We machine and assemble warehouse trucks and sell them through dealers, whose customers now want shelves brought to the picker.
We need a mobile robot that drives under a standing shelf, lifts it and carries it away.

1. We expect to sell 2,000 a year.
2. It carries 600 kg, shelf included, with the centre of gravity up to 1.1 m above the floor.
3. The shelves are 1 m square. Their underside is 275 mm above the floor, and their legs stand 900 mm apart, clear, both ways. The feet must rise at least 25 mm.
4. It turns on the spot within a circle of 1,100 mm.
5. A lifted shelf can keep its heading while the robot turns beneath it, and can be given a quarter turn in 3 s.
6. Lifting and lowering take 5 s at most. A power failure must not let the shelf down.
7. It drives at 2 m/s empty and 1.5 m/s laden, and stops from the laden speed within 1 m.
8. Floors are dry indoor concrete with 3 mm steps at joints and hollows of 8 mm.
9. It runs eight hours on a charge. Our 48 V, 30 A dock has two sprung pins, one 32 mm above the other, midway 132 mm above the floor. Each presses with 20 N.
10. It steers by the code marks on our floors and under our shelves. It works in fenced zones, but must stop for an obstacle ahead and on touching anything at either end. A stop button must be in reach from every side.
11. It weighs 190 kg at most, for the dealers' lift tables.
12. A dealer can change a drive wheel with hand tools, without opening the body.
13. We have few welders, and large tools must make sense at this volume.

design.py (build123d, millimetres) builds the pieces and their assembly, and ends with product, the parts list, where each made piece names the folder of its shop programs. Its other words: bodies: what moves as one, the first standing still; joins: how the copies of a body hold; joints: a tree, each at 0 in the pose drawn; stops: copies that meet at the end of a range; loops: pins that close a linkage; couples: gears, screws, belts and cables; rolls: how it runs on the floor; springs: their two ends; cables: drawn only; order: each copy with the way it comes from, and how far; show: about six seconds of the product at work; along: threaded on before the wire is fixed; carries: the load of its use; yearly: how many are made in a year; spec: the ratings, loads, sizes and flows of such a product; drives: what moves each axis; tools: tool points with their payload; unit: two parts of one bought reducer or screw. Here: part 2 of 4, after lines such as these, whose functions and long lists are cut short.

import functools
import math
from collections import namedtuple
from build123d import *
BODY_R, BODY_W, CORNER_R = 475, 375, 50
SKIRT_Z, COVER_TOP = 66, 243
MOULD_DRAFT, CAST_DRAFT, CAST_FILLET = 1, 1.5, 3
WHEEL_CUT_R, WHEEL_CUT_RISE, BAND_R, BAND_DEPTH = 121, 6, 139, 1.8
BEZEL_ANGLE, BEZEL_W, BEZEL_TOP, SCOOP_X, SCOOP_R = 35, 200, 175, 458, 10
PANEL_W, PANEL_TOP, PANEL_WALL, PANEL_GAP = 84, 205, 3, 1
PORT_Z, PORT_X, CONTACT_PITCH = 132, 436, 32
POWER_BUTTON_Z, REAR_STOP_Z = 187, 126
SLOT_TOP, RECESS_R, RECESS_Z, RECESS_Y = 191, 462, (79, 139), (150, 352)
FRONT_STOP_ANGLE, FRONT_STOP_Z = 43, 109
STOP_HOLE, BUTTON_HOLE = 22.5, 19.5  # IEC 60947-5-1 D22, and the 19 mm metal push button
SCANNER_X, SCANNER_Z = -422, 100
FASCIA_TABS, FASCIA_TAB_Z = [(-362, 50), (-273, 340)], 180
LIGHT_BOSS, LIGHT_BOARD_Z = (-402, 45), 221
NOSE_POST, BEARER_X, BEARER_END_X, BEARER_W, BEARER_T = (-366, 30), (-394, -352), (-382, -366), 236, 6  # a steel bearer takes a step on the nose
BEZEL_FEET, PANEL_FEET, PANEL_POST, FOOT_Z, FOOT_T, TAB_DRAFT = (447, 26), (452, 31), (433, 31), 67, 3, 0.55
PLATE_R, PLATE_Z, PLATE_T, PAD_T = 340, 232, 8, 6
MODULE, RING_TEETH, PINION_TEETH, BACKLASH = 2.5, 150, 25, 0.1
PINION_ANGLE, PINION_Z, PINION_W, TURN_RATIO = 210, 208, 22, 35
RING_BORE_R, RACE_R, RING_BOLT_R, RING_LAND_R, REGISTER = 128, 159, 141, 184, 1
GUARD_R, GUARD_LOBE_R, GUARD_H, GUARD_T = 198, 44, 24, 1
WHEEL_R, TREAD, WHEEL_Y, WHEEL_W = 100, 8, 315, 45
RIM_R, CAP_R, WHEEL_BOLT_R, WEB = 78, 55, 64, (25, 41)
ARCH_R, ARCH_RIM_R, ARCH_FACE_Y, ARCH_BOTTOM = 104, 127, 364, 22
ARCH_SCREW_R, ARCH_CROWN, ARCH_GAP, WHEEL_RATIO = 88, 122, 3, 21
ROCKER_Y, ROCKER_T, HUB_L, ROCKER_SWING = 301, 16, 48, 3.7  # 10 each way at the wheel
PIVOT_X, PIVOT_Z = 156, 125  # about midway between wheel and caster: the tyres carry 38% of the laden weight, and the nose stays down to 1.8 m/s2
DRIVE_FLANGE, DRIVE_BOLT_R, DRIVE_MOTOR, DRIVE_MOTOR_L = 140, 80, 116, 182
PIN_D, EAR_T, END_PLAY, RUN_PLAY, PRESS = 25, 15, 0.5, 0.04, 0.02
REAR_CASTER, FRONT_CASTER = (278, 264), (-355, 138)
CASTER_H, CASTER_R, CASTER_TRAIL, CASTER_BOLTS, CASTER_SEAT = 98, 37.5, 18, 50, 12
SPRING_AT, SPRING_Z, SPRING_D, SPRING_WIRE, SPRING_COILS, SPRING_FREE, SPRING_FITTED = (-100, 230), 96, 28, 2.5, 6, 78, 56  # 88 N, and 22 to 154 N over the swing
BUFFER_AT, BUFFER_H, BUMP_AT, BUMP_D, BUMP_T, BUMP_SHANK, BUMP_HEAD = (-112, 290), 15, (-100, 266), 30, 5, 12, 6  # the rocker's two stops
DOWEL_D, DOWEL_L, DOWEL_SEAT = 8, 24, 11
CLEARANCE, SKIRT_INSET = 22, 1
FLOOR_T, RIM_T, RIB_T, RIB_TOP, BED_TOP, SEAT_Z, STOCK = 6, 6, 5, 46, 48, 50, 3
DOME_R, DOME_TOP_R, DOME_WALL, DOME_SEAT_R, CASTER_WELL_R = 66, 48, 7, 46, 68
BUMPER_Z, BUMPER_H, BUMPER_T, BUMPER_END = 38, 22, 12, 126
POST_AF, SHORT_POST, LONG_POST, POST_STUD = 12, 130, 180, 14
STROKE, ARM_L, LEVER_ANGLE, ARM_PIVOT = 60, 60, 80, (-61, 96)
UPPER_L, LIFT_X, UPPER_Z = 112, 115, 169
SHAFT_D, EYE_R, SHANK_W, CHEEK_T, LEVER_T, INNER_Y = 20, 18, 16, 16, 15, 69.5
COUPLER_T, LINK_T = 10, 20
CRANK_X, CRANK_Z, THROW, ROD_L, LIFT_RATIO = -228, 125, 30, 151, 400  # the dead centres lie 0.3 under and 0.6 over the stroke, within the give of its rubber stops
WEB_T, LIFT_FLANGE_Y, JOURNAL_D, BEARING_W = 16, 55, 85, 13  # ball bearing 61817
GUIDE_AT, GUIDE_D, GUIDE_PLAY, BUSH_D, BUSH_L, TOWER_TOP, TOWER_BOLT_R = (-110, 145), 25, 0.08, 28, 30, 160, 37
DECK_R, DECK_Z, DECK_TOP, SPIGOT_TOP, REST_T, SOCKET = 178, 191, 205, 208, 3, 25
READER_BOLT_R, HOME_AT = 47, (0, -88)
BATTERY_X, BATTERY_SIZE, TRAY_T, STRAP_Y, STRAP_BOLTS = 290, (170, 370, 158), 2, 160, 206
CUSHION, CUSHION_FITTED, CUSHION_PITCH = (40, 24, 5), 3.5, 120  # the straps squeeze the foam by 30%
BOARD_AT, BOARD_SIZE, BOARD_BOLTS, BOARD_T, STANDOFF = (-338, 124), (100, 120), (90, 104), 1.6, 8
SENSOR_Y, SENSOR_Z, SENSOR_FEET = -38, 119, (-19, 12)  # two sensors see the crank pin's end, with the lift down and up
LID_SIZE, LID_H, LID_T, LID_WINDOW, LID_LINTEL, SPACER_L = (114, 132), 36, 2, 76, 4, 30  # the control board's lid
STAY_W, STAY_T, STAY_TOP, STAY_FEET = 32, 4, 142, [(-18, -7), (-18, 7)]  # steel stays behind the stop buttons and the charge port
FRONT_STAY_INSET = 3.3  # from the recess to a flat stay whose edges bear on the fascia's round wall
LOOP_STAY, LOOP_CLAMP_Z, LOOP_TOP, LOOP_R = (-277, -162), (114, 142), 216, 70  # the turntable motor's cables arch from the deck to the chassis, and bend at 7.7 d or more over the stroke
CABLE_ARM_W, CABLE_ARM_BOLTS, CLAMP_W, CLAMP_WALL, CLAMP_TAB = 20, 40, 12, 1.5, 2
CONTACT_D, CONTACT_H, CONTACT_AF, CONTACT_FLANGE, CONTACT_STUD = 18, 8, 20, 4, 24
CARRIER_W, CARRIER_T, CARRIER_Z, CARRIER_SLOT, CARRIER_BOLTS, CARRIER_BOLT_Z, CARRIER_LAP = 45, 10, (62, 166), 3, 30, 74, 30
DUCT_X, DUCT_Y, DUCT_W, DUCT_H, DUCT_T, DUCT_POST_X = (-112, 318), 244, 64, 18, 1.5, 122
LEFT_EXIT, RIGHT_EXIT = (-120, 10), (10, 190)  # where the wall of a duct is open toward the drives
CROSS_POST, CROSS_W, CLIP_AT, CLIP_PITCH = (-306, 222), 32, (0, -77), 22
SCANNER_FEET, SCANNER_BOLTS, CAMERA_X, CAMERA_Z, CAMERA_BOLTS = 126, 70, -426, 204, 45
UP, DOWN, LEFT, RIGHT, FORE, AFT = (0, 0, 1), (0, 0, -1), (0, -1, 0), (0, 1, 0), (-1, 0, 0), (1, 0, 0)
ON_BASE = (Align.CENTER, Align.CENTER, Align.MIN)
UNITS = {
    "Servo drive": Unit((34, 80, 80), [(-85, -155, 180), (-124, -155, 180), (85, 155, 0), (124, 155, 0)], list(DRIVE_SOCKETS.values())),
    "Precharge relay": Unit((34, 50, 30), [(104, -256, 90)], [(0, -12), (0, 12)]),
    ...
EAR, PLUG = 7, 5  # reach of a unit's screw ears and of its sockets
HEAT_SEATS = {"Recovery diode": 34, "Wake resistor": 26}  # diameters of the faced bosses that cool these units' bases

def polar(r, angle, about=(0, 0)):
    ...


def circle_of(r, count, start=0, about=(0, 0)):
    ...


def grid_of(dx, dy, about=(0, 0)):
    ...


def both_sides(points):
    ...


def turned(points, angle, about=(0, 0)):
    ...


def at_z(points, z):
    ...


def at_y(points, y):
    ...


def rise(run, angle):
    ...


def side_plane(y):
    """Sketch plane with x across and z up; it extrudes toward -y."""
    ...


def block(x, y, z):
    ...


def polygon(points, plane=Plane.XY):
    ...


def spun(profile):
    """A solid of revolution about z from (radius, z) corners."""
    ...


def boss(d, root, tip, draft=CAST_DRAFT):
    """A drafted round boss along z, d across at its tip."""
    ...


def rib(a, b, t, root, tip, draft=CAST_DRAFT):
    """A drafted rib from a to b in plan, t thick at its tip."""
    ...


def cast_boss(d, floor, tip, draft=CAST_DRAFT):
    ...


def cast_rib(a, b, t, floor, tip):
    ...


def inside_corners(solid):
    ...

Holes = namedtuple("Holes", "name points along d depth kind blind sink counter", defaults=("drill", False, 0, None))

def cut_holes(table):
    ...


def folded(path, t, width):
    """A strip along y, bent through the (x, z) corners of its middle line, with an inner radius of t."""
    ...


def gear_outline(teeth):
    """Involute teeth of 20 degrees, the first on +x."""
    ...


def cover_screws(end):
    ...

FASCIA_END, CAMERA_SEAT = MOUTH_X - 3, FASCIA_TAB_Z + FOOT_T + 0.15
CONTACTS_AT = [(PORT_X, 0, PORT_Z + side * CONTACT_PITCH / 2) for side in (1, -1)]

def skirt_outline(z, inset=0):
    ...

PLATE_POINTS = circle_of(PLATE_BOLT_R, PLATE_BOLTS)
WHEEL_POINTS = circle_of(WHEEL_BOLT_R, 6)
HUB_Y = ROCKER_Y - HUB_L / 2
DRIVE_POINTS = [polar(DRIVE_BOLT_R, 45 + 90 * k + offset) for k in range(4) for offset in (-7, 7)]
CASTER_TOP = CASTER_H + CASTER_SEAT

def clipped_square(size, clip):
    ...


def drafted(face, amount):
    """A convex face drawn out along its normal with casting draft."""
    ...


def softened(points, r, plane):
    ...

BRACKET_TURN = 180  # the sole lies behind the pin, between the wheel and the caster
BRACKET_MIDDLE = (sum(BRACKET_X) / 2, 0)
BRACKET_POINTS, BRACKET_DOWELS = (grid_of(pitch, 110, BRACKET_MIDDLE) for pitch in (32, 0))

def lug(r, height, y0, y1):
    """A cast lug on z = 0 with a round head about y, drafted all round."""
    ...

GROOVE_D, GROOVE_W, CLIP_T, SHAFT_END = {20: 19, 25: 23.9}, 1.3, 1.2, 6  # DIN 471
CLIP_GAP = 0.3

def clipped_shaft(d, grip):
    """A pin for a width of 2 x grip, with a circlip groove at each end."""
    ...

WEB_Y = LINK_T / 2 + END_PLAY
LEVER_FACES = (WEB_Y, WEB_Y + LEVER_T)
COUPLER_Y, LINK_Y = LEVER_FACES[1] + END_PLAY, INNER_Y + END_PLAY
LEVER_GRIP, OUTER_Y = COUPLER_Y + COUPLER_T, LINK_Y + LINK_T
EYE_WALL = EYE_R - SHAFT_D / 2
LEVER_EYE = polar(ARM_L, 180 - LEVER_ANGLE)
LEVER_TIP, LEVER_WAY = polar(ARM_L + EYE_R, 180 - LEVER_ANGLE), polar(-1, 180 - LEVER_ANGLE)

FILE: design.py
ARM_HOLES = [
    Holes("knee set screw", [(-ARM_L, CHEEK_T / 2 - INNER_Y, EYE_R)], DOWN, 5, EYE_WALL + 1, "tap"),
    Holes("lever set screw", at_y([LEVER_TIP], -sum(LEVER_FACES) / 2), *at_y([LEVER_WAY], 0), 5, EYE_WALL + 1, "tap"),
    Holes("bush seats", [(0, -INNER_Y, 0)], RIGHT, SHAFT_D + 3, 2 * INNER_Y, "ream", sink=SHAFT_D + 4),
    Holes("knee", [(-ARM_L, -INNER_Y, 0)], RIGHT, SHAFT_D, 2 * INNER_Y, "ream", sink=SHAFT_D + 1),
    Holes("lever", at_y([LEVER_EYE], -LEVER_FACES[1]), RIGHT, SHAFT_D, 2 * LEVER_FACES[1], "ream", sink=SHAFT_D + 1),
]


def arm_web(eye, y0, y1, height):
    """A web from the pivot's hub to an eye, drafted both ways from the parting at z = 0."""
    lean, under = rise(height, 1), rise(height - EYE_R - 1, 1)
    with BuildPart() as part:
        with BuildSketch(side_plane(y1 + 10)):
            SlotCenterPoint((eye[0] / 2, eye[1] / 2), eye, 2 * EYE_R)
            if eye[1]:  # the lever's overhang is filled down to the parting
                corner = polar(EYE_R, 177, eye)
                add(polygon([(0, 0), eye, corner, (corner[0] - rise(corner[1], 3), 0), polar(EYE_R - 1, 235)]))
        extrude(amount=y1 - y0 + 20)
        extrude(polygon([(y0 - under, -EYE_R - 1), (y1 + under, -EYE_R - 1), (y1 + lean, 0), (y1, height), (y0, height), (y0 - lean, 0)], Plane.YZ), 100, both=True, mode=Mode.INTERSECT)
    return part.part


def lower_arm_casting():
    """A bell crank: the pivot is the y axis, the knee lies on -x and the two levers stand up."""
    with BuildPart() as part:
        add(arm_web((-ARM_L, 0), INNER_Y - CHEEK_T, INNER_Y + 2, EYE_R + 1))
        add(arm_web(LEVER_EYE, LEVER_FACES[0] - 1.6, LEVER_FACES[1] + 1.6, LEVER_EYE[1] + EYE_R + 1))
        mirror(about=Plane.XZ)
        Cylinder(EYE_R - 0.5, 2 * INNER_Y, rotation=(90, 0, 0))
    return part.part


def make_lower_arm():
    inner, outer = LEVER_FACES
    with BuildPart() as part:
        add(lower_arm_casting())
        add(block((-100, 100), (-INNER_Y, INNER_Y), (-100, 100)), mode=Mode.INTERSECT)
        add([block((-60, 40), y, (EYE_R + 1, 100)) for y in ((-inner, inner), (outer, outer + 10), (-outer - 10, -outer))], mode=Mode.SUBTRACT)
        cut_holes(ARM_HOLES)
    return part.part


def make_cross_shaft():
    return clipped_shaft(SHAFT_D, OUTER_Y)


def make_lever_pin():
    return clipped_shaft(SHAFT_D, LEVER_GRIP)


def link_outline(length):
    with BuildSketch() as sketch:
        with Locations((0, 0), (length, 0)):
            Circle(EYE_R)
        Rectangle(length, SHANK_W, align=(Align.MIN, Align.CENTER))
        fillet([v for v in sketch.vertices() if abs(v.Y) > 1], 8)
    return sketch.sketch


def link_holes(length, t):
    return [Holes("bush seats", [(0, 0, t), (length, 0, t)], DOWN, SHAFT_D + 3, t, "ream", sink=SHAFT_D + 4)]


def link(length, t):
    with BuildPart() as part:
        extrude(link_outline(length), t)
        cut_holes(link_holes(length, t))
    return part.part


def make_connecting_rod():
    return link(ROD_L, LINK_T)


def make_upper_arm():
    return link(UPPER_L, LINK_T)


def make_coupler():
    return link(2 * LIFT_X, COUPLER_T)


def sleeve(bore, d, length):
    with BuildPart() as part:
        Cylinder(d / 2, length, align=ON_BASE)
        Hole(bore / 2)
    return part.part


# The pedestal stands on z = 0 under the crank's axis. One bore takes the gearbox's pilot and the crank's bearing.
CRANK_H, PEDESTAL_T, PEDESTAL_R, PEDESTAL_FOOT, PEDESTAL_REACH, PILOT_D, LIFT_BOLT_R = CRANK_Z - SEAT_Z, 41, 78, 12, 88, 110, 67.5
SOLE_END, GEAR_FEET, GEAR_DOWELS = 98, grid_of(174, 42), grid_of(112, 0, (0, -21))
SOLE_STEP = (PEDESTAL_R + 2, INNER_Y - CHEEK_T - 6)  # room for the front arm's cheek
GEAR_PEDESTAL_HOLES = [
    Holes("dowels", at_z(GEAR_DOWELS, 0), UP, DOWEL_D + 0.02, PEDESTAL_FOOT + 4, "ream", sink=DOWEL_D + 1),
    Holes("feet", at_z(GEAR_FEET, 0), UP, 9, PEDESTAL_FOOT + 4),
    Holes("screw seats", at_z(GEAR_FEET, PEDESTAL_FOOT + 4), DOWN, 17, 4, "face"),
    Holes("gearbox screws", at_y(circle_of(LIFT_BOLT_R, 8, 22.5, (0, CRANK_H)), LIFT_FLANGE_Y), LEFT, 5, 14, "tap", True),
    Holes("pilot and bearing seat", [(0, LIFT_FLANGE_Y, CRANK_H)], LEFT, PILOT_D + 0.02, PEDESTAL_T, "bore", sink=PILOT_D + 2),
]


def gear_pedestal_casting():
    parting, inner = side_plane(LIFT_FLANGE_Y + STOCK), LIFT_FLANGE_Y - PEDESTAL_T
    with BuildSketch() as plate:
        with BuildLine():
            shoulder = polar(PEDESTAL_R, -20, (0, CRANK_H))
            waist = shoulder[0] - rise(shoulder[1], 20)
            Polyline((-shoulder[0], shoulder[1]), (-waist, 0), (waist, 0), shoulder)
            ThreePointArc(shoulder, (0, CRANK_H + PEDESTAL_R), (-shoulder[0], shoulder[1]))
        make_face()
    with BuildPart() as part:
        add(drafted(parting * plate.face(), PEDESTAL_T + STOCK))
        add(drafted(softened([(-SOLE_END, -4), (SOLE_END, -4), (SOLE_END, PEDESTAL_FOOT + 4), (-SOLE_END, PEDESTAL_FOOT + 4)], 3, parting), PEDESTAL_REACH + STOCK))
        add(cast_rib((-waist, inner + 5.2), (waist, inner + 5.2), 10, PEDESTAL_FOOT + 2.7, PEDESTAL_FOOT + 7))  # fillet at the foot
        with Locations(parting.location * Pos(0, CRANK_H)):
            add(boss(PILOT_D - 8, PEDESTAL_T + STOCK + 1, -1), mode=Mode.SUBTRACT)
    return part.part


def make_gear_pedestal():
    with BuildPart() as part:
        add(gear_pedestal_casting())
        split(bisect_by=Plane.XY)
        split(bisect_by=side_plane(LIFT_FLANGE_Y))
        add(block((SOLE_STEP[0], SOLE_END), (SOLE_STEP[1], LIFT_FLANGE_Y), (0, CRANK_H)), mode=Mode.SUBTRACT)
        cut_holes(GEAR_PEDESTAL_HOLES)
    return part.part


# The crank is one piece: z = 0 faces the rod, and the pin lies on +x.
OUTPUT_D, CRANK_DISC_D, CRANK_SHOULDER, CRANK_PIN_L = 80, 92, WEB_T + 1, END_PLAY + LINK_T + SHAFT_END  # ISO 9409-1-63 flange
CRANK_BOLT_R, CRANK_DOWEL_D, CRANK_DOWEL_L = 63 / 2, 6, 14
CRANK_POINTS = [polar(CRANK_BOLT_R, angle) for angle in (45, 67.5, 90, 112.5, 135, 180, 225, 247.5, 270, 292.5, 315)]  # drawn to 15 kN, they hold 620 Nm by friction alone
CRANK_DISC_HOLES = [
    Holes("flange screws", at_z(CRANK_POINTS, 0), UP, 6.6, WEB_T, counter=(11, 7)),
    Holes("dowel", [(CRANK_BOLT_R, 0, WEB_T)], DOWN, CRANK_DOWEL_D - PRESS, CRANK_DOWEL_L / 2, "ream", True, CRANK_DOWEL_D + 1),
]
DISC_RECESS = [(OUTPUT_D / 2 + 0.5, WEB_T + 4), (OUTPUT_D / 2, WEB_T + 3.5), (OUTPUT_D / 2, WEB_T)]
JOURNAL_R, CRANK_PIN_R, CRANK_GROOVE = (JOURNAL_D + PRESS) / 2, (SHAFT_D - RUN_PLAY) / 2, -END_PLAY - LINK_T - CLIP_GAP
JOURNAL = [(JOURNAL_R - 1, 0), (JOURNAL_R, 1), (JOURNAL_R, CRANK_SHOULDER), (CRANK_DISC_D / 2, CRANK_SHOULDER)]


def make_crank_disc():
    r, root, far = CRANK_PIN_R, GROOVE_D[SHAFT_D] / 2, CRANK_GROOVE - GROOVE_W
    with BuildPart() as part:
        add(spun([(0, 0), *JOURNAL, (CRANK_DISC_D / 2, DISC_RECESS[0][1]), *DISC_RECESS, (0, WEB_T)]))
        with Locations((THROW, 0)):
            add(spun([(0, 0), (r, 0), (r, CRANK_GROOVE), (root, CRANK_GROOVE), (root, far), (r, far), (r, 1 - CRANK_PIN_L), (r - 1, -CRANK_PIN_L), (0, -CRANK_PIN_L)]))
        cut_holes(CRANK_DISC_HOLES)
    return part.part


GUIDES = [GUIDE_AT, (-GUIDE_AT[0], -GUIDE_AT[1])]
TOWER_H, TOWER_FOOT, TOWER_FOOT_R, TOWER_BORE = TOWER_TOP - SEAT_Z, 12, 46, 34
TOWER_PILOT, TOWER_PILOT_L = 44, 8
TOWER_SPIGOT_R = TOWER_PILOT / 2 - 0.015
TOWER_SOLE = [(TOWER_SPIGOT_R - 1, -TOWER_PILOT_L), (TOWER_SPIGOT_R, 1 - TOWER_PILOT_L), (TOWER_SPIGOT_R, 0), (TOWER_FOOT_R, 0)]
TOWER_POINTS = circle_of(TOWER_BOLT_R, 4, 45)
TOWER_HOLES = [Holes("screws", at_z(TOWER_POINTS, 0), UP, 9, TOWER_FOOT)]
TOWER_SHOULDER = TOWER_H - BUSH_L - 2  # it stops the stroke at the top
TOWER_SEAT = [(BUSH_D / 2 + 0.5, TOWER_H), (BUSH_D / 2, TOWER_H - 1), (BUSH_D / 2, TOWER_SHOULDER), (TOWER_BORE / 2, TOWER_SHOULDER)]
DECK_BOSS_Z = TOWER_TOP + REST_T
GUIDE_Z = SEAT_Z + TOWER_SHOULDER - STROKE - REST_T
GUIDE_L = DECK_BOSS_Z + SOCKET - GUIDE_Z
GUIDE_HOLES = [Holes("screw", [(0, 0, z)], way, 10, 21, "tap", True, 11) for z, way in ((GUIDE_L, DOWN), (0, UP))]


def guide_tower_casting():
    low = -TOWER_PILOT_L - STOCK
    return spun([(0, low), (TOWER_PILOT / 2 + 2.5, low), (TOWER_PILOT / 2 + 3, -STOCK - 2), (TOWER_PILOT / 2 + 5, -STOCK), (TOWER_FOOT_R + 2.5, -STOCK), (TOWER_FOOT_R + 2, TOWER_FOOT), (29.5, TOWER_FOOT), (27.6, TOWER_FOOT + 2), (25.3, TOWER_H + STOCK), (0, TOWER_H + STOCK)])


def make_guide_tower():
    with BuildPart() as part:
        add(guide_tower_casting())
        add(spun([(TOWER_BORE / 2, -TOWER_PILOT_L), *TOWER_SOLE, (TOWER_FOOT_R, TOWER_H), *TOWER_SEAT]), mode=Mode.INTERSECT)
        cut_holes(TOWER_HOLES)
    return part.part


def make_guide_post():
    with BuildPart() as part:
        Cylinder(GUIDE_D / 2, GUIDE_L, align=ON_BASE)
        chamfer(part.edges().filter_by(GeomType.CIRCLE), 1)
        cut_holes(GUIDE_HOLES)
    return part.part


REST_D, REST_BORE = 48, GUIDE_D + 1


def make_rest_pad():
    return sleeve(REST_BORE, REST_D, REST_T)


def make_stop_ring():
    return sleeve(GUIDE_D, TOWER_BORE - 1, REST_T)


# ---------------------------------------------------------------- Deck and rotation drive

PINION_AT = polar(MODULE * (RING_TEETH + PINION_TEETH) / 2, PINION_ANGLE)
TURN_SEAT_Z, TURN_BOLTS, TURN_PILOT, DECK_WEB = DECK_Z - 1, 64, 60, 8
RING_POINTS, GUARD_POINTS, READER_POINTS = circle_of(RING_BOLT_R, 12, 15), circle_of(170, 4), circle_of(READER_BOLT_R, 4, 45)
LUG_FACES = (INNER_Y - LINK_T, INNER_Y)
SPIGOT_R = RING_BORE_R - 0.08  # it centres the slewing ring, and so keeps the gears' backlash between 0.1 and 0.3
DECK_HOLES = [
    Holes("ring screws", at_z(RING_POINTS, DECK_TOP), DOWN, 8, DECK_TOP - DECK_Z, "tap"),
    Holes("guard screws", at_z(GUARD_POINTS, DECK_TOP), DOWN, 4, 9, "tap", True),
    Holes("reader screws", at_z(READER_POINTS, SPIGOT_TOP), DOWN, 4, DECK_WEB, "tap"),
    Holes("home sensor", [(*HOME_AT, SPIGOT_TOP)], DOWN, 12, DECK_WEB, "tap"),
    Holes("gearbox screws", at_z(grid_of(TURN_BOLTS, TURN_BOLTS, PINION_AT), DECK_TOP), DOWN, 6.6, DECK_TOP - TURN_SEAT_Z, counter=(11, 7)),
    Holes("post screws", at_z(GUIDES, DECK_TOP), DOWN, 11, DECK_TOP - DECK_BOSS_Z, counter=(18, 10.5)),
    Holes("post sockets", at_z(GUIDES, DECK_BOSS_Z), UP, GUIDE_D - 2 * PRESS, SOCKET, "bore", sink=GUIDE_D + 1),
    Holes("gearbox pilot", [(*PINION_AT, TURN_SEAT_Z)], UP, TURN_PILOT, DECK_TOP - TURN_SEAT_Z, "bore", sink=TURN_PILOT + 1),
]


def deck_casting():
    top = SPIGOT_TOP + STOCK
    under = Plane((0, 0, top), x_dir=AFT, z_dir=DOWN)
    with BuildPart() as part:
        add(boss(2 * DECK_R, top, DECK_Z))
        add(boss(2 * 95, DECK_Z - 1, SPIGOT_TOP - DECK_WEB, 35), mode=Mode.SUBTRACT)
        add(boss(68, DECK_Z, top + 1), mode=Mode.SUBTRACT)
        with BuildSketch(under):
            with Locations((PINION_AT[0], -PINION_AT[1])):
                RectangleRounded(92, 92, 10)
        extrude(amount=top - TURN_SEAT_Z + STOCK, taper=CAST_DRAFT)
        with Locations(polar(DECK_R - 22, PINION_ANGLE)):
            add(boss(112, top, DECK_Z))
        with Locations(PINION_AT):
            add(boss(TURN_PILOT - 6, TURN_SEAT_Z - STOCK - 1, top + 1), mode=Mode.SUBTRACT)
        with Locations(*GUIDES):
            add(boss(REST_D, top, DECK_BOSS_Z - STOCK))
        with Locations(*(Location((x, 0, DECK_Z + 1), (180, 0, 0)) for x in (-LIFT_X, LIFT_X))):
            add([lug(EYE_R, DECK_Z + 1 - UPPER_Z, *y) for y in ((LUG_FACES[0] - 1.5, LUG_FACES[1] + 1.5), (-LUG_FACES[1] - 1.5, -LUG_FACES[0] + 1.5))])
        fillet(inside_corners(part.solid()), CAST_FILLET)
    return part.part


LUG_HOLES = [
    *(Holes("set screw", [(end * (LIFT_X + EYE_R), -sum(LUG_FACES) / 2, UPPER_Z)], (-end, 0, 0), 5, EYE_WALL + 1, "tap") for end in (-1, 1)),
    *(Holes("cross shaft", [(end * LIFT_X, end * INNER_Y, UPPER_Z)], (0, -end, 0), SHAFT_D, 2 * INNER_Y, "ream", sink=SHAFT_D + 1) for end in (-1, 1)),
]


def make_deck():
    inner, outer = LUG_FACES
    with BuildPart() as part:
        add(deck_casting())
        add(spun([(0, SPIGOT_TOP), (SPIGOT_R - 0.5, SPIGOT_TOP), (SPIGOT_R, SPIGOT_TOP - 0.5), (SPIGOT_R, DECK_TOP), (400, DECK_TOP), (400, 250), (0, 250)]), mode=Mode.SUBTRACT)
        for (x, y), half, z in ((PINION_AT, 48, TURN_SEAT_Z), *((at, 26, DECK_BOSS_Z) for at in GUIDES)):
            add(block((x - half, x + half), (y - half, y + half), (100, z)), mode=Mode.SUBTRACT)
        for x in (-LIFT_X, LIFT_X):
            add([block((x - 30, x + 30), y, (100, DECK_Z - 1)) for y in ((-inner, inner), (outer, outer + 10), (-outer - 10, -outer))], mode=Mode.SUBTRACT)
        cut_holes(DECK_HOLES + LUG_HOLES)
    return part.part


def guard_outline(more=0):
    """The pan's plan: two rounds and their tangents."""
    big, small = GUARD_R + more, GUARD_LOBE_R + more
    spread = math.degrees(math.acos((big - small) / math.hypot(*PINION_AT)))
    a, b = (polar(big, PINION_ANGLE + side * spread) for side in (1, -1))
    c, d = (polar(small, PINION_ANGLE + side * spread, PINION_AT) for side in (-1, 1))
    return Face(Wire([Edge.make_three_point_arc(a, polar(-big, PINION_ANGLE), b), Edge.make_line(b, c), Edge.make_three_point_arc(c, polar(small, PINION_ANGLE, PINION_AT), d), Edge.make_line(d, a)]))


GUARD_BEND = 4
GUARD_HOLES = [
    Holes("ring", [(0, 0, GUARD_T)], DOWN, 2 * RACE_R + 4, GUARD_T),
    Holes("shaft", [(*PINION_AT, GUARD_T)], DOWN, 50, GUARD_T),
    Holes("screws", at_z(GUARD_POINTS, GUARD_T), DOWN, 4.5, GUARD_T),
]


def guard_form(inset, height):
    with BuildPart() as part:
        extrude(Pos(0, 0, inset) * guard_outline(-inset), height - inset)
        fillet(part.edges().group_by(Axis.Z)[0], GUARD_BEND + GUARD_T - inset)
    return part.part


def make_gear_guard():
    with BuildPart() as part:
        add(guard_form(0, GUARD_H))
        add(guard_form(GUARD_T, GUARD_H + 1), mode=Mode.SUBTRACT)
        cut_holes(GUARD_HOLES)
    return part.part


PINION_BORE, PINION_SEAT, PINION_RECESS, PINION_HUB_D, PINION_HUB = 25, 27, 34, 44, 13
KEY_W, KEY_H, KEY_L, KEY_TOP = 8, 7, 25, 15.8  # DIN 6885: 85 MPa on the flank at peak torque
PINION_H = PINION_HUB + PINION_W


def make_pinion():
    with BuildPart() as part:
        Cylinder(PINION_HUB_D / 2, PINION_HUB, align=ON_BASE)
        extrude(Pos(0, 0, PINION_HUB) * gear_outline(PINION_TEETH), PINION_W)
        cut_holes([Holes("bore", [(0, 0, 0)], UP, PINION_BORE, PINION_H, sink=PINION_BORE + 1), Holes("recess", [(0, 0, PINION_H)], DOWN, PINION_RECESS, PINION_H - PINION_SEAT)])
        add(block((0, KEY_TOP), (-KEY_W / 2, KEY_W / 2), (0, PINION_H)), mode=Mode.SUBTRACT)
    return part.part


# ---------------------------------------------------------------- Sheet metal and boards

# path: the middle line's corners (x, z); notches: (x0, y0, x1, y1) in plan.
Strip = namedtuple("Strip", "path t width holes notches", defaults=((),))
TRAY_SCREWS = grid_of(0, 52, (FRONT_CASTER[0] - BOARD_AT[0], 0))


def hat(half_top, half_foot, height, t):
    return [(-half_foot, t / 2), (-half_top, t / 2), (-half_top, height - t / 2), (half_top, height - t / 2), (half_top, t / 2), (half_foot, t / 2)]


def trough(half, height, t):
    return [(-half, height), (-half, t / 2), (half, t / 2), (half, height)]


BATTERY_TRAY = Strip(trough(BATTERY_SIZE[1] / 2 + 2, 24, TRAY_T), TRAY_T, STRAP_BOLTS + 22, [Holes("screws", at_z(grid_of(2 * STRAP_Y, STRAP_BOLTS), TRAY_T), DOWN, 6.6, TRAY_T)], [(-144, 86, 144, 130), (-144, -130, 144, -86)])
BATTERY_STRAP = Strip(hat(BATTERY_SIZE[0] / 2 + 1.3, STRAP_BOLTS / 2 + 11, BATTERY_SIZE[2] + CUSHION_FITTED + TRAY_T, TRAY_T), TRAY_T, 28, [Holes("screws", at_z(grid_of(STRAP_BOLTS, 0), TRAY_T), DOWN, 7, TRAY_T)])
BOARD_TRAY = Strip(trough(BOARD_SIZE[0] / 2 + 3, 12, 1.5), 1.5, BOARD_BOLTS[1] + 12, [Holes("standoffs", at_z(grid_of(*BOARD_BOLTS), 1.5), DOWN, 4.2, 1.5), Holes("screws", at_z(TRAY_SCREWS, 1.5), DOWN, 5.5, 1.5)])
DUCT_POSTS = both_sides([SPRING_AT]) + both_sides([(DUCT_POST_X, SPRING_AT[1])])
DUCT_MIDDLE = sum(DUCT_X) / 2
DUCT_HOLES = [p for x in (SPRING_AT[0], DUCT_POST_X) for p in grid_of(2 * (DUCT_Y - SPRING_AT[1]), 0, (0, DUCT_MIDDLE - x))]  # for the left and the right side
DUCT_EXITS = [(DUCT_W / 2 - 5, DUCT_MIDDLE - LEFT_EXIT[1], DUCT_W, DUCT_MIDDLE - LEFT_EXIT[0]), (-DUCT_W, DUCT_MIDDLE - RIGHT_EXIT[1], 5 - DUCT_W / 2, DUCT_MIDDLE - RIGHT_EXIT[0])]
CABLE_DUCT = Strip(trough(DUCT_W / 2, DUCT_H, DUCT_T), DUCT_T, DUCT_X[1] - DUCT_X[0], [Holes("screws", at_z(DUCT_HOLES, DUCT_T), DOWN, 5.5, DUCT_T)], DUCT_EXITS)
CROSS_DUCT = Strip(trough(CROSS_W / 2, 12, DUCT_T), DUCT_T, 2 * CROSS_POST[1] + 20, [Holes("screws", at_z(grid_of(0, 2 * CROSS_POST[1]), DUCT_T), DOWN, 5.5, DUCT_T)])
CARRIER_X = PORT_X - PANEL_WALL - 2 - CARRIER_T  # the contact carrier's back; the panel stands clear of it and of the contacts
STAY_SEATS = [(polar(x, angle), angle) for x, angle in ((SCOOP_X - PANEL_WALL, -BEZEL_ANGLE), (SCOOP_X - PANEL_WALL, BEZEL_ANGLE), (CARRIER_X, 0))] + [(LOOP_STAY, 180)]
FRONT_STAY_SEATS = [(polar(RECESS_R - FRONT_STAY_INSET, angle), angle) for angle in (180 + FRONT_STOP_ANGLE, 180 - FRONT_STOP_ANGLE)]
STAY_EYE_H = REAR_STOP_Z - SEAT_Z
FRONT_STAY_Z = FRONT_STOP_Z - STAY_EYE_H
STAY_EYE = Holes("stop switch", [(0, 0, STAY_EYE_H)], FORE, STOP_HOLE + 0.5, STAY_T)  # the switch's nut clamps the bezel or the fascia to the stay
PANEL_STAY, CONTACT_STAY, CABLE_STAY = (
    Strip([(STAY_FEET[1][0] - 7, STAY_T / 2), (-STAY_T / 2, STAY_T / 2), (-STAY_T / 2, top - SEAT_Z)], STAY_T, width, [Holes("feet", at_z(STAY_FEET, STAY_T), DOWN, 5.8, STAY_T), *more])
    for top, width, more in ((STAY_TOP, STAY_W, [STAY_EYE]), (CARRIER_Z[0] + CARRIER_LAP, CARRIER_W, []), (LOOP_CLAMP_Z[1] + CLAMP_W / 2, STAY_W, []))
)
CABLE_STAY_HOLES = [Holes("clamps", [(-STAY_T, 0, LOOP_CLAMP_Z[1] - SEAT_Z)], AFT, 4, STAY_T, "tap")]
CONTACT_STAY_HOLES = [Holes("carrier", at_z(grid_of(0, CARRIER_BOLTS), CARRIER_BOLT_Z - SEAT_Z), FORE, 5, STAY_T, "tap")]
SCANNER_BRACKET = Strip(hat(50, SCANNER_FEET / 2 + 10, SCANNER_Z - SEAT_Z, 2), 2, 44, [Holes("feet", at_z(grid_of(SCANNER_FEET, 0), 2), DOWN, 5.5, 2), Holes("scanner", at_z(grid_of(SCANNER_BOLTS, 0), SCANNER_Z - SEAT_Z), DOWN, 5.4, 2)])
SENSOR_POINTS = at_z([(0, THROW), (0, -THROW)], SENSOR_Z - SEAT_Z)
SENSOR_BRACKET = Strip([(SENSOR_FEET[0] - 9, 1), (-1, 1), (-1, SENSOR_Z - SEAT_Z + 14)], 2, 2 * THROW + 28, [Holes("feet", at_z(both_sides([SENSOR_FEET]), 2), DOWN, 5.5, 2), Holes("sensors", SENSOR_POINTS, FORE, 12.5, 2)])
CAMERA_BRACKET = Strip([(1, CAMERA_Z - CAMERA_SEAT + 10), (1, 1), (FASCIA_TABS[0][0] - CAMERA_X + 10, 1)], 2, 120, [Holes("feet", at_z(both_sides([(FASCIA_TABS[0][0] - CAMERA_X, FASCIA_TABS[0][1])]), 2), DOWN, 5.5, 2), Holes("camera", at_z(grid_of(0, CAMERA_BOLTS), CAMERA_Z - CAMERA_SEAT), AFT, 3.4, 2), Holes("nose posts", at_z(both_sides([(NOSE_POST[0] - CAMERA_X, NOSE_POST[1])]), 2), DOWN, POST_AF + 4, 2)])


def bent(strip):
    with BuildPart() as part:
        add(folded(strip.path, strip.t, strip.width))
        for x0, y0, x1, y1 in strip.notches:
            add(block((x0, x1), (y0, y1), (0, max(z for _, z in strip.path))), mode=Mode.SUBTRACT)
        cut_holes(strip.holes)
    return part.part


def make_battery_tray():
    return bent(BATTERY_TRAY)


def make_battery_strap():
    return bent(BATTERY_STRAP)


def make_battery_cushion():
    with BuildPart() as part:
        Box(*CUSHION, align=ON_BASE)
    return part.part


def make_board_tray():
    return bent(BOARD_TRAY)


def make_cable_duct():
    return bent(CABLE_DUCT)


def make_cross_duct():
    return bent(CROSS_DUCT)


def make_panel_stay():
    return bent(PANEL_STAY)


def make_contact_stay():
    with BuildPart() as part:
        add(bent(CONTACT_STAY))
        cut_holes(CONTACT_STAY_HOLES)
    return part.part


def make_cable_stay():
    with BuildPart() as part:
        add(bent(CABLE_STAY))
        cut_holes(CABLE_STAY_HOLES)
    return part.part


def make_scanner_bracket():
    return bent(SCANNER_BRACKET)


def make_sensor_bracket():
    return bent(SENSOR_BRACKET)


def make_camera_bracket():
    return bent(CAMERA_BRACKET)


LIGHT_BOARD_SIZE, LIGHT_BOARD_X, LIGHT_PLUG = (32, 180), -412, (5, -66)
BOARD_PLUGS = {  # the control board's sockets
    **{name: (x, -53) for name, x in zip(("brake release", "start", "safety"), range(-9, 28, 18))},
    **{name: (43, y) for name, y in zip(("drive bus", "home", "lift down", "battery bus", "charge relay"), range(-36, 37, 18))},
    **{name: (x, 53) for name, x in zip(("supply", "light", "computer bus", "lift up"), range(-27, 28, 18))},
}

LIGHT_BOARD_POINTS = both_sides([(LIGHT_BOSS[0] - LIGHT_BOARD_X, LIGHT_BOSS[1])])


def bare_board(size, points):
    with BuildPart() as part:
        with BuildSketch():
            Rectangle(*size)
            with Locations(*points):
                Circle(3.2 / 2, mode=Mode.SUBTRACT)
        extrude(amount=BOARD_T)
    return part.part


def make_control_board():
    return bare_board(BOARD_SIZE, grid_of(*BOARD_BOLTS))


def lid_form(inset):
    with BuildPart() as part:
        with BuildSketch(Plane.XY.offset(LID_T - LID_H)):
            RectangleRounded(LID_SIZE[0] - 2 * inset, LID_SIZE[1] - 2 * inset, 6 - inset)
        extrude(amount=LID_H - inset, taper=MOULD_DRAFT)
        fillet(part.edges().group_by(Axis.Z)[-1], LID_T + 1 - inset)
    return part.part


def lid_windows():
    half, foot = LID_WINDOW / 2, LID_WINDOW / 2 + rise(LID_H, 3)
    return Solid.extrude(softened([(-foot, -LID_H - 2), (foot, -LID_H - 2), (half, -LID_LINTEL), (-half, -LID_LINTEL)], 3, side_plane(LID_SIZE[1])), (0, -2 * LID_SIZE[1], 0))


def make_board_lid():
    """It sheds what falls through the slot round the turntable outside the board's tray; the leads leave under a drip edge at each end. z = 0 is its ceiling."""
    with BuildPart() as part:
        add(lid_form(0))
        add([lid_form(LID_T), lid_windows()], mode=Mode.SUBTRACT)
        cut_holes([Holes("screws", at_z(grid_of(*BOARD_BOLTS), LID_T), DOWN, 3.4, LID_T)])
    return part.part


def make_light_board():
    return bare_board(LIGHT_BOARD_SIZE, LIGHT_BOARD_POINTS)


CONTACT_X = CARRIER_X + CARRIER_T - CARRIER_SLOT
CONTACT_NOSE = PORT_X + CONTACT_H - CONTACT_X
CARRIER_HOLES = [
    Holes("contacts", [(CARRIER_T - CARRIER_SLOT, 0, z) for _, _, z in CONTACTS_AT], FORE, 6.2, CARRIER_T - CARRIER_SLOT),
    Holes("screws", at_z(grid_of(0, CARRIER_BOLTS, (CARRIER_T, 0)), CARRIER_BOLT_Z), FORE, 5.5, CARRIER_T),
]
CARRIER_SLOT_W = CONTACT_AF + 0.3


def make_charge_contact():
    """A round nose, a hexagon that lies in the carrier's slot, and an M6 stud."""
    r = CONTACT_D / 2
    with BuildPart() as part:
        with BuildSketch():
            RegularPolygon(CONTACT_AF / 2, 6, major_radius=False)
        extrude(amount=CONTACT_FLANGE)
        add(spun([(0, CONTACT_NOSE), (r - 1, CONTACT_NOSE), (r, CONTACT_NOSE - 1), (r, 0), (2.3, 0), (2.3, -2), (3, -2), (3, 1 - CONTACT_STUD), (2, -CONTACT_STUD), (0, -CONTACT_STUD)]))
    return part.part


def make_contact_carrier():
    with BuildPart() as part:
        add(block((0, CARRIER_T), (-CARRIER_W / 2, CARRIER_W / 2), CARRIER_Z))
        with Locations(*CARRIER_HOLES[0].points):
            Box(CARRIER_SLOT, CARRIER_W, CARRIER_SLOT_W, align=(Align.MIN, Align.CENTER, Align.CENTER), mode=Mode.SUBTRACT)
        cut_holes(CARRIER_HOLES)
    return part.part


# ---------------------------------------------------------------- Chassis: the black skirt is its rim


def unit_feet(name):
    return [p for x, y, angle in UNITS[name].seats for p in turned(grid_of(0, UNITS[name].size[1] + 2 * EAR), angle, (x, y))]


BRACKETS_AT, FRONT_POST_Z = both_sides([(PIVOT_X, HUB_Y)]), SEAT_Z + LONG_POST - SHORT_POST
LOWER_PIVOTS = [(ARM_PIVOT[0] + dx, ARM_PIVOT[1]) for dx in (0, 2 * LIFT_X)]
SEATS = {  # the thread and the places of each group of tapped bosses
    "pedestal": (8, turned(GEAR_FEET, 0, (CRANK_X, 0))),
    "rocker brackets": (8, [p for at in BRACKETS_AT for p in turned(BRACKET_POINTS, BRACKET_TURN, at)]),
    "posts": (8, DUCT_POSTS + both_sides([*FASCIA_TABS, CROSS_POST, BUMP_AT, PANEL_POST, NOSE_POST]) + cover_screws(1)),
    "towers": (8, [p for at in GUIDES for p in turned(TOWER_POINTS, 0, at)]),
    "buffers": (6, both_sides([BUFFER_AT])),
    "battery": (6, grid_of(STRAP_BOLTS, 2 * STRAP_Y, (BATTERY_X, 0))),
    "brackets": (5, turned(both_sides([SENSOR_FEET]), 90, (CRANK_X, SENSOR_Y)) + grid_of(0, SCANNER_FEET, (SCANNER_X, 0))),
    "stays": (5, [p for at, angle in STAY_SEATS for p in turned(STAY_FEET, angle, at)]),
    "units": (4, [p for name in UNITS for p in unit_feet(name)]),
    "floor reader": (4, READER_POINTS),
    "cable clip": (4, [CLIP_AT]),
}
DOWELS_AT = turned(GEAR_DOWELS, 0, (CRANK_X, 0)) + [p for at in BRACKETS_AT for p in turned(BRACKET_DOWELS, BRACKET_TURN, at)]
KEEL_Y = 57
BATTERY_PADS = grid_of(100, 2 * KEEL_Y, (BATTERY_X, 0))
PANEL_POINTS = [p for side in (-1, 1) for p in turned(both_sides([BEZEL_FEET]), side * BEZEL_ANGLE)] + both_sides([PANEL_FEET])
FRONT_STAY_POINTS = [p for at, angle in FRONT_STAY_SEATS for p in turned(STAY_FEET, angle, at)]
BOSSES = {**{name: (*seat, SEAT_Z) for name, seat in SEATS.items()}, "dowels": (DOWEL_D, DOWELS_AT, SEAT_Z), "battery pads": (5, BATTERY_PADS, SEAT_Z), "rear panels": (5, PANEL_POINTS, FOOT_Z), "cover posts": (8, cover_screws(-1), FRONT_POST_Z), "front stays": (5, FRONT_STAY_POINTS, FRONT_STAY_Z)}
TRAY_POINTS = [p for at in both_sides([BOARD_AT]) for p in turned(TRAY_SCREWS, 0, at)]
FRONT_CASTER_POINTS = [p for at in both_sides([FRONT_CASTER]) for p in grid_of(CASTER_BOLTS, CASTER_BOLTS, at)]
CHASSIS_HOLES = [
    *(Holes(name, at_z(points, SEAT_Z), DOWN, d, 2 * d + 2, "tap", True) for name, (d, points) in SEATS.items()),
    Holes("dowels", at_z(DOWELS_AT, SEAT_Z), DOWN, DOWEL_D - PRESS, DOWEL_SEAT, "ream", True, DOWEL_D + 1),
    Holes("rear panels", at_z(PANEL_POINTS, FOOT_Z), DOWN, 5, 12, "tap", True),
    Holes("cover posts", at_z(cover_screws(-1), FRONT_POST_Z), DOWN, 8, 18, "tap", True),
    Holes("trays", at_z(TRAY_POINTS, CASTER_TOP), DOWN, 5, CASTER_SEAT, "tap"),
    Holes("casters", at_z(FRONT_CASTER_POINTS, CASTER_TOP), DOWN, 9, CASTER_SEAT, sink=18),
]
PIVOT_HOLES = [
    Holes("set screws", [(x, -LINK_Y - LINK_T / 2, z + EYE_R) for x, z in LOWER_PIVOTS], DOWN, 5, EYE_WALL + 1, "tap"),
    Holes("cross shafts", at_y(LOWER_PIVOTS, -OUTER_Y), RIGHT, SHAFT_D, 2 * OUTER_Y, "ream", sink=SHAFT_D + 1),
]
FRONT_STAY_HOLES = Holes("front stays", at_z(FRONT_STAY_POINTS, CLEARANCE), UP, 5, FRONT_STAY_Z - CLEARANCE, "tap", sink=6)
TOWER_SEATS = Holes("tower seats", at_z(GUIDES, BED_TOP), DOWN, TOWER_PILOT, BED_TOP - CLEARANCE, "bore", sink=TOWER_PILOT + 2)
BUMPER_LEADS = Holes("bumper leads", [(x, SKIRT_INSET - BODY_W, BUMPER_Z) for x in (-220, 226)], RIGHT, 8, 11)
CASTER_SEATS = Holes("caster seats", at_z(both_sides([FRONT_CASTER]), CASTER_H - STOCK), UP, 2 * DOME_SEAT_R, STOCK, "face")
HEAT_SEAT_FACES = [Holes(f"{name.lower()} seat", [(*UNITS[name].seats[0][:2], SEAT_Z + STOCK)], DOWN, d + 2, STOCK, "face") for name, d in HEAT_SEATS.items()]
FIXTURE_HOLES = Holes("fixture screws", at_z(both_sides([(-300, 290), (290, 140)]), CLEARANCE + FLOOR_T), DOWN, 6.8, FLOOR_T)
READER_WINDOW = Holes("reader window", [(0, 0, CLEARANCE + FLOOR_T)], DOWN, 72, FLOOR_T)
BEAM_X = PIVOT_X - BRACKET_MIDDLE[0]
RIBS = [
    *(((-BODY_R, y), (BODY_R, y)) for y in (-92, -KEEL_Y, KEEL_Y, 92)),
    *(((x, -BODY_W), (x, BODY_W)) for x in (-264, -141, 141, 187, 240, 340)),
    *(((x, -270), (x, 270)) for x in (-84, 84)),
    *(((end * 84, y), (end * BODY_R, y)) for end in (-1, 1) for y in (-205, 205)),
]
BED_PADS = [  # the lift's bed joins pedestal, pivots and towers, and a beam leads on to the rocker brackets: middle and size
    ((-170, 0), (220, 220)),
    ((-292, 0), (72, 68)),
    *(((56, y), (256, 64)) for y in (-76, 76)),
    ((-110, 143), (84, 90)),
    ((121, -143), (106, 90)),
    ((-110, -110), (84, 32)),  # carries the bed past the front knee pit, opposite the tower
    ((121, 114), (106, 40)),  # and past the rear one
    ((BEAM_X, 0), (42, 680)),
]
(FRONT_PIT, REAR_PIT), KNEE_PIT, KNEE_PIT_Z = [(x - 45, 0) for x, _ in LOWER_PIVOTS], (46, 202), 34  # room for the lowered knees
EYE_PIT_L, SHAFT_PIT, SHAFT_PIT_Z = 54, (40, 148), 44  # the front pit is deep only at the knee's eyes, and the bed runs on under its shaft
LUG_ROOT, RELIEF_W = SEAT_Z + 2, 16
RELIEF_Y = ARCH_FACE_Y + ARCH_GAP - RELIEF_W / 2


def boss_d(thread):
    return 2 * thread + 3


def bed_pad(at, size, floor):
    """A rounded pad that flares into the floor."""
    with BuildPart() as part:
        for z, flare in ((floor, 6), (floor + 3.5, 2.5), (BED_TOP, 0)):
            with BuildSketch(Plane((*at, z))):
                RectangleRounded(size[0] + 2 * flare, size[1] + 2 * flare, 8 + flare)
        loft(ruled=True)
    return part.part


def knee_pit(at, size, floor):
    with BuildPart() as part:
        for z, less in ((floor, 4), (floor + 3.5, 0.5), (BED_TOP + 1, 0)):
            with BuildSketch(Plane((*at, z))):
                RectangleRounded(size[0] - 2 * less, size[1] - 2 * less, 8 - less)
        loft(ruled=True)
    return part.part


def dome_room():
    return spun([(0, 0), (DOME_R - 1, 0), (DOME_R, CLEARANCE), (DOME_R - 1, 60), (DOME_TOP_R + 1, CASTER_H - STOCK), (0, CASTER_H - STOCK)])


def dome(floor):
    r, top = DOME_R + DOME_WALL, CASTER_TOP + STOCK
    return spun([(0, floor - 1), (r + 4, floor - 1), (r, floor + 3), (r - 1, 62), (DOME_TOP_R + 3, top), (0, top)])


@functools.cache
def chassis_casting():
    floor, top = CLEARANCE + FLOOR_T, SKIRT_Z + STOCK
    with BuildPart() as ribs:
        add([cast_rib(a, b, RIB_T, floor, RIB_TOP) for a, b in RIBS])
        extrude(Face(skirt_outline(CLEARANCE, RIM_T / 2)), 100, dir=UP, mode=Mode.INTERSECT)
    with BuildPart() as part:
        add(Solid.make_loft([skirt_outline(CLEARANCE), skirt_outline(top)], ruled=True))
        root = RIM_T + 2 * rise(SKIRT_Z - floor, CAST_DRAFT)
        add(Solid.make_loft([skirt_outline(*level) for level in ((floor, root + 4), (floor + 4, root), (top + 1, RIM_T))], ruled=True), mode=Mode.SUBTRACT)
        with Locations(*both_sides([FRONT_CASTER])):  # domes over the front casters
            add(dome(floor))
        add(ribs.part)
        add([bed_pad(at, size, floor) for at, size in BED_PADS])
        eye_pits = [knee_pit(at, (KNEE_PIT[0], EYE_PIT_L), KNEE_PIT_Z) for at in grid_of(0, KNEE_PIT[1] - EYE_PIT_L, FRONT_PIT)]
        add([knee_pit(REAR_PIT, KNEE_PIT, KNEE_PIT_Z), knee_pit(FRONT_PIT, SHAFT_PIT, SHAFT_PIT_Z), *eye_pits], mode=Mode.SUBTRACT)
        with Locations(*((x, 0, BED_TOP - 1) for x, _ in LOWER_PIVOTS)):  # lugs for the lower arms
            add([lug(EYE_R, ARM_PIVOT[1] - BED_TOP + 1, y - 2.5, y + LINK_T + 2.5) for y in (-OUTER_Y, LINK_Y)])
        seats = [(boss_d(d), p, z) for d, points, z in BOSSES.values() for p in points]
        seats += [(d, UNITS[name].seats[0][:2], SEAT_Z) for name, d in HEAT_SEATS.items()]
        seats += [(2 * (CASTER_WELL_R + RIM_T), p, RIB_TOP - STOCK + 1) for p in both_sides([REAR_CASTER])]  # collars round the rear casters
        add([cast_boss(d, floor, z + STOCK).moved(Location(p)) for d, p, z in seats])
        openings = []
        for side in (-1, 1):
            openings.append(Pos(FRONT_CASTER[0], side * FRONT_CASTER[1]) * dome_room())
            openings.append(Pos(REAR_CASTER[0], side * REAR_CASTER[1]) * boss(2 * CASTER_WELL_R, FOOT_Z + STOCK + 1, CLEARANCE - 1))
            openings += [rib((-x, side * y), (x, side * y), wide, floor + 5, CLEARANCE - 1) for x, y, wide in ((101, 315, 80), (124, 357, 12), (50, 218, 124))]  # wheel well, and room under the motor
            gap = polygon([(-102, CLEARANCE - 1), (102, CLEARANCE - 1), (116, 44), (WHEEL_CUT_R + 1, top + 1), (-WHEEL_CUT_R - 1, top + 1), (-116, 44)], side_plane(side * 360))
            openings.append(Solid.extrude(gap, (0, side * 30, 0)))
        add(openings, mode=Mode.SUBTRACT)
    return part.part


def make_chassis():
    with BuildPart() as part:
        add(chassis_casting())
        add([Solid.make_cylinder(boss_d(d) / 2 + 1, STOCK + 1, Plane(p)) for d, points, z in BOSSES.values() for p in at_z(points, z)], mode=Mode.SUBTRACT)
        extrude(Face(skirt_outline(SKIRT_Z, -2), [skirt_outline(SKIRT_Z, RIM_T + 2)]), STOCK + 1, dir=UP, mode=Mode.SUBTRACT)
        with Locations(*at_z(both_sides([FRONT_CASTER]), CASTER_TOP)):
            Cylinder(DOME_R, STOCK + 1, align=ON_BASE, mode=Mode.SUBTRACT)
        add([block((x - 26, x + 26), (side * y, side * (y + 8)), (LUG_ROOT, 130)) for x, _ in LOWER_PIVOTS for y in (LINK_Y - 8, OUTER_Y) for side in (-1, 1)], mode=Mode.SUBTRACT)
        with BuildSketch():  # milled room for the wheel arches
            with Locations(*both_sides([(0, RELIEF_Y)])):
                SlotCenterToCenter(2 * ARCH_RIM_R + 2, RELIEF_W)
        extrude(amount=SKIRT_Z + STOCK, mode=Mode.SUBTRACT)
        cut_holes([*HEAT_SEAT_FACES, CASTER_SEATS])
        cut_holes([*CHASSIS_HOLES, *PIVOT_HOLES, FRONT_STAY_HOLES, TOWER_SEATS, BUMPER_LEADS, READER_WINDOW, FIXTURE_HOLES])
    return part.part


# ---------------------------------------------------------------- Bought drives

# Servo motors: frame size, corner clip, lengths of stator, brake and encoder, shaft diameter, and the shaft's reach into the gear.
Servo = namedtuple("Servo", "size clip stator brake encoder shaft nose")
WHEEL_SERVO = Servo(DRIVE_MOTOR, 19, DRIVE_MOTOR_L - 62, 36, 26, 19, 62)
LIFT_SERVO = Servo(80, 9, 98, 30, 22, 19, 119.8)
TURN_SERVO = Servo(60, 7, 92, 30, 22, 14, 21.5)
WHEEL_MOTOR_Z, LIFT_MOTOR_Z, OUTPUT_Z, TURN_MOTOR_Z, TURN_BOX = -18, -140, LIFT_FLANGE_Y - WEB_Y - WEB_T, -78, 70


def servo_stator(servo):
    with BuildPart() as part:
        extrude(clipped_square(servo.size, servo.clip), -servo.stator)
        with BuildSketch(Plane.XY.offset(-12)):  # cooling flutes
            with PolarLocations(servo.size / 2, 4):
                with GridLocations(0, servo.size / 8, 1, 5):
                    Rectangle(4, servo.size / 20)
        extrude(amount=24 - servo.stator, mode=Mode.SUBTRACT)
        with Locations((0, 0, -servo.stator / 2)):
            Cylinder(0.28 * servo.size + 0.5, servo.stator - 24, mode=Mode.SUBTRACT)
        Hole(servo.shaft / 2 + 0.03)
    return part.part


def servo_rotor(servo):
    with BuildPart() as part:
        with BuildSketch(Plane.XY.offset(servo.nose)):
            Circle(servo.shaft / 2)
        extrude(amount=-servo.nose - servo.stator - servo.brake - 8)
        with Locations((0, 0, -servo.stator / 2)):
            Cylinder(0.28 * servo.size, servo.stator - 24.2)
    return part.part


def servo_plug(servo, which):
    """Where the power and brake plug (0) or the encoder plug (1) opens, outward along x."""
    return 14 if servo is TURN_SERVO else -14, servo.size / 2 - 8 if servo is WHEEL_SERVO else servo.size / 2 + 4, -servo.stator - (servo.brake / 2, servo.brake + servo.encoder / 2)[which]


def servo_end(servo, which):
    """The brake (0) or the encoder (1), each with its angled plug."""
    x, y, z = servo_plug(servo, which)
    length = (servo.brake, servo.encoder)[which]
    with BuildPart() as part:
        with Locations((0, 0, z)):
            Cylinder(y - 7 - 5 * which, length)
        chamfer(part.edges().sort_by(Axis.Z)[0], 2)
        add(block((x, -x), (y - 20, y + 7), (z - 8, z + 8)))
        with Locations((0, 0, z + length / 2)):
            Hole(servo.shaft / 2 + 0.5, 10 if which else None)
    return part.part


def make_wheel_gearbox():
    with BuildPart() as part:
        extrude(clipped_square(DRIVE_FLANGE, 12), 12)
        extrude(clipped_square(DRIVE_MOTOR, WHEEL_SERVO.clip), WHEEL_MOTOR_Z)
        add(spun([(0, 12), (40, 12), (40, 22), (48, 22), (48, 36), (40, 36), (40, 43), (0, 43)]))
        Hole(WHEEL_SERVO.shaft / 2 + 0.5)
        cut_holes(WHEEL_GEARBOX_HOLES)
    return part.part


DRUM_Z = WHEEL_Y - ROCKER_Y + WEB[0]
WHEEL_GEARBOX_HOLES = [Holes("flange", at_z(DRIVE_POINTS, 0), UP, 8, 12, "tap")]
WHEEL_DRUM_HOLES = [Holes("wheel", at_z(WHEEL_POINTS, DRUM_Z), DOWN, 8, 18, "tap")]
LIFT_OUTPUT_HOLES = [Holes("crank", at_z(CRANK_POINTS, OUTPUT_Z), DOWN, 6, 14, "tap"), Holes("dowel", [(CRANK_BOLT_R, 0, OUTPUT_Z)], DOWN, CRANK_DOWEL_D + 0.01, CRANK_DOWEL_L / 2 + 0.5, "ream")]
TURN_GEARBOX_HOLES = [Holes("flange", at_z(grid_of(TURN_BOLTS, TURN_BOLTS), 0), DOWN, 6, 14, "tap"), Holes("side", at_z(grid_of(0, CABLE_ARM_BOLTS, (TURN_BOX / 2, 0)), LOOP_CLAMP_Z[0] - TURN_SEAT_Z), FORE, 5, 11, "tap")]
TURN_SHOULDER = PINION_Z - PINION_HUB - TURN_SEAT_Z
TURN_OUTPUT_HOLES = [Holes("end screw", [(0, 0, TURN_SHOULDER + PINION_SEAT - 0.5)], DOWN, 10, 22, "tap")]


def make_wheel_drum():
    cap, end = CAP_R - RUN_PLAY / 2, DRUM_Z + WEB[1] - WEB[0] + 1
    with BuildPart() as part:
        add(spun([(40.05, 14), (73, 14), (73, DRUM_Z), (cap, DRUM_Z), (cap, end - 2), (cap - 2, end), (0, end), (0, 45), (40.05, 45), (40.05, 36.05), (48.05, 36.05), (48.05, 21.95), (40.05, 21.95)]))
        cut_holes(WHEEL_DRUM_HOLES)
    return part.part


def make_lift_gearbox():
    pilot, bore = PILOT_D / 2 - RUN_PLAY / 2, OUTPUT_D / 2 + 0.03
    with BuildPart() as part:
        add(spun([(bore, 22), (pilot - 1, 22), (pilot, 21), (pilot, 0), (72.5, 0), (72.5, -8), (52, -8), (52, -62), (50, -64), (50, -120), (0, -120), (0, -20.05), (45.05, -20.05), (45.05, -9.95), (bore, -9.95)]))
        extrude(Pos(0, 0, LIFT_MOTOR_Z) * clipped_square(86, 9), 20)
        Hole(LIFT_SERVO.shaft / 2 + 0.5)
        cut_holes([Holes("flange", at_z(circle_of(LIFT_BOLT_R, 8, 22.5), 0), DOWN, 5.5, 8)])
    return part.part


def make_lift_output():
    r = OUTPUT_D / 2 - RUN_PLAY / 2
    with BuildPart() as part:
        add(spun([(0, -20), (45, -20), (45, -10), (r, -10), (r, OUTPUT_Z - 1), (r - 1, OUTPUT_Z), (0, OUTPUT_Z)]))
        cut_holes(LIFT_OUTPUT_HOLES)
    return part.part


def crank_bearing_ring(d, more):
    r, middle = (JOURNAL_D + PILOT_D) / 4 - 2 + more, BEARING_W / 2
    with BuildPart() as part:
        add(spun([(d / 2, 0), (r, 0), (r, middle - 4), (r + 4, middle), (r, middle + 4), (r, BEARING_W), (d / 2, BEARING_W)]))
    return part.part


def make_turn_gearbox():
    with BuildPart() as part:
        extrude(clipped_square(80, 4), -18)
        add(spun([(0, 4), (TURN_PILOT / 2 - 0.5, 4), (TURN_PILOT / 2 - RUN_PLAY / 2, 3.5), (TURN_PILOT / 2 - RUN_PLAY / 2, 0), (39, 0), (39, TURN_MOTOR_Z + TURN_BOX / 2), (0, TURN_MOTOR_Z + TURN_BOX / 2)]))
        extrude(Pos(0, 0, TURN_MOTOR_Z) * clipped_square(TURN_BOX, 4), TURN_BOX / 2, both=True)
        add(spun([(0, 5), (15.03, 5), (15.03, -19.95), (26, -19.95), (26, -32.05), (13, -32.05), (13, -96), (0, -96)]), mode=Mode.SUBTRACT)
        cut_holes([*TURN_GEARBOX_HOLES, Holes("input", [(0, -TURN_BOX / 2, TURN_MOTOR_Z)], RIGHT, TURN_SERVO.shaft + 1, TURN_BOX / 2)])
    return part.part


KEY_BOX = ((KEY_TOP - 0.3 - KEY_H, KEY_TOP - 0.3), (-KEY_W / 2, KEY_W / 2), (TURN_SHOULDER + 0.5, TURN_SHOULDER + 0.5 + KEY_L))


def make_turn_output():
    r, end = PINION_BORE / 2 - 0.01, TURN_SHOULDER + PINION_SEAT - 0.5
    with BuildPart() as part:
        add(spun([(0, end), (r - 0.5, end), (r, end - 0.5), (r, TURN_SHOULDER), (15, TURN_SHOULDER), (15, -20), (25, -20), (25, -32), (12.5, -32), (12.5, -95), (0, -95)]))
        add(block(*KEY_BOX), mode=Mode.SUBTRACT)
        cut_holes(TURN_OUTPUT_HOLES)
    return part.part


RING_H, RING_GAP, RING_SEAT = PLATE_Z + REGISTER - DECK_TOP, 4, 16
GEAR_RING_HOLES = [Holes("plate", at_z(PLATE_POINTS, RING_H), DOWN, 8, 20, "tap")]


def ball_race(more):
    return [(RACE_R + more, 9 - more), (RACE_R + 6 + 2 * more, 15), (RACE_R + more, 21 + more)]


def make_slewing_inner_ring():
    with BuildPart() as part:
        add(spun([(RING_BORE_R, 0), (RACE_R, 0), *ball_race(0), (RACE_R, RING_H - RING_GAP), (RING_BORE_R, RING_H - RING_GAP)]))
        cut_holes([Holes("deck", at_z(RING_POINTS, RING_H - RING_GAP), DOWN, 9, RING_H, counter=(14, RING_H - RING_GAP - RING_SEAT))])
    return part.part


def make_slewing_gear_ring():
    with BuildPart() as part:
        extrude(Pos(0, 0, RING_GAP) * gear_outline(RING_TEETH), RING_H - RING_GAP - 3)
        with Locations((0, 0, RING_H - 3)):
            Cylinder(RING_LAND_R, 3, align=ON_BASE)
        add(spun([(0, 0), (RACE_R + 0.04, 0), *ball_race(0.04), (RACE_R + 0.04, RING_H), (0, RING_H)]), mode=Mode.SUBTRACT)
        cut_holes(GEAR_RING_HOLES)
    return part.part


# Twin-wheel swivel caster; z = 0 is the floor under its swivel.
CASTER_HOLES = [Holes("plate", at_z(grid_of(CASTER_BOLTS, CASTER_BOLTS), CASTER_H), DOWN, 8, 10, "tap")]
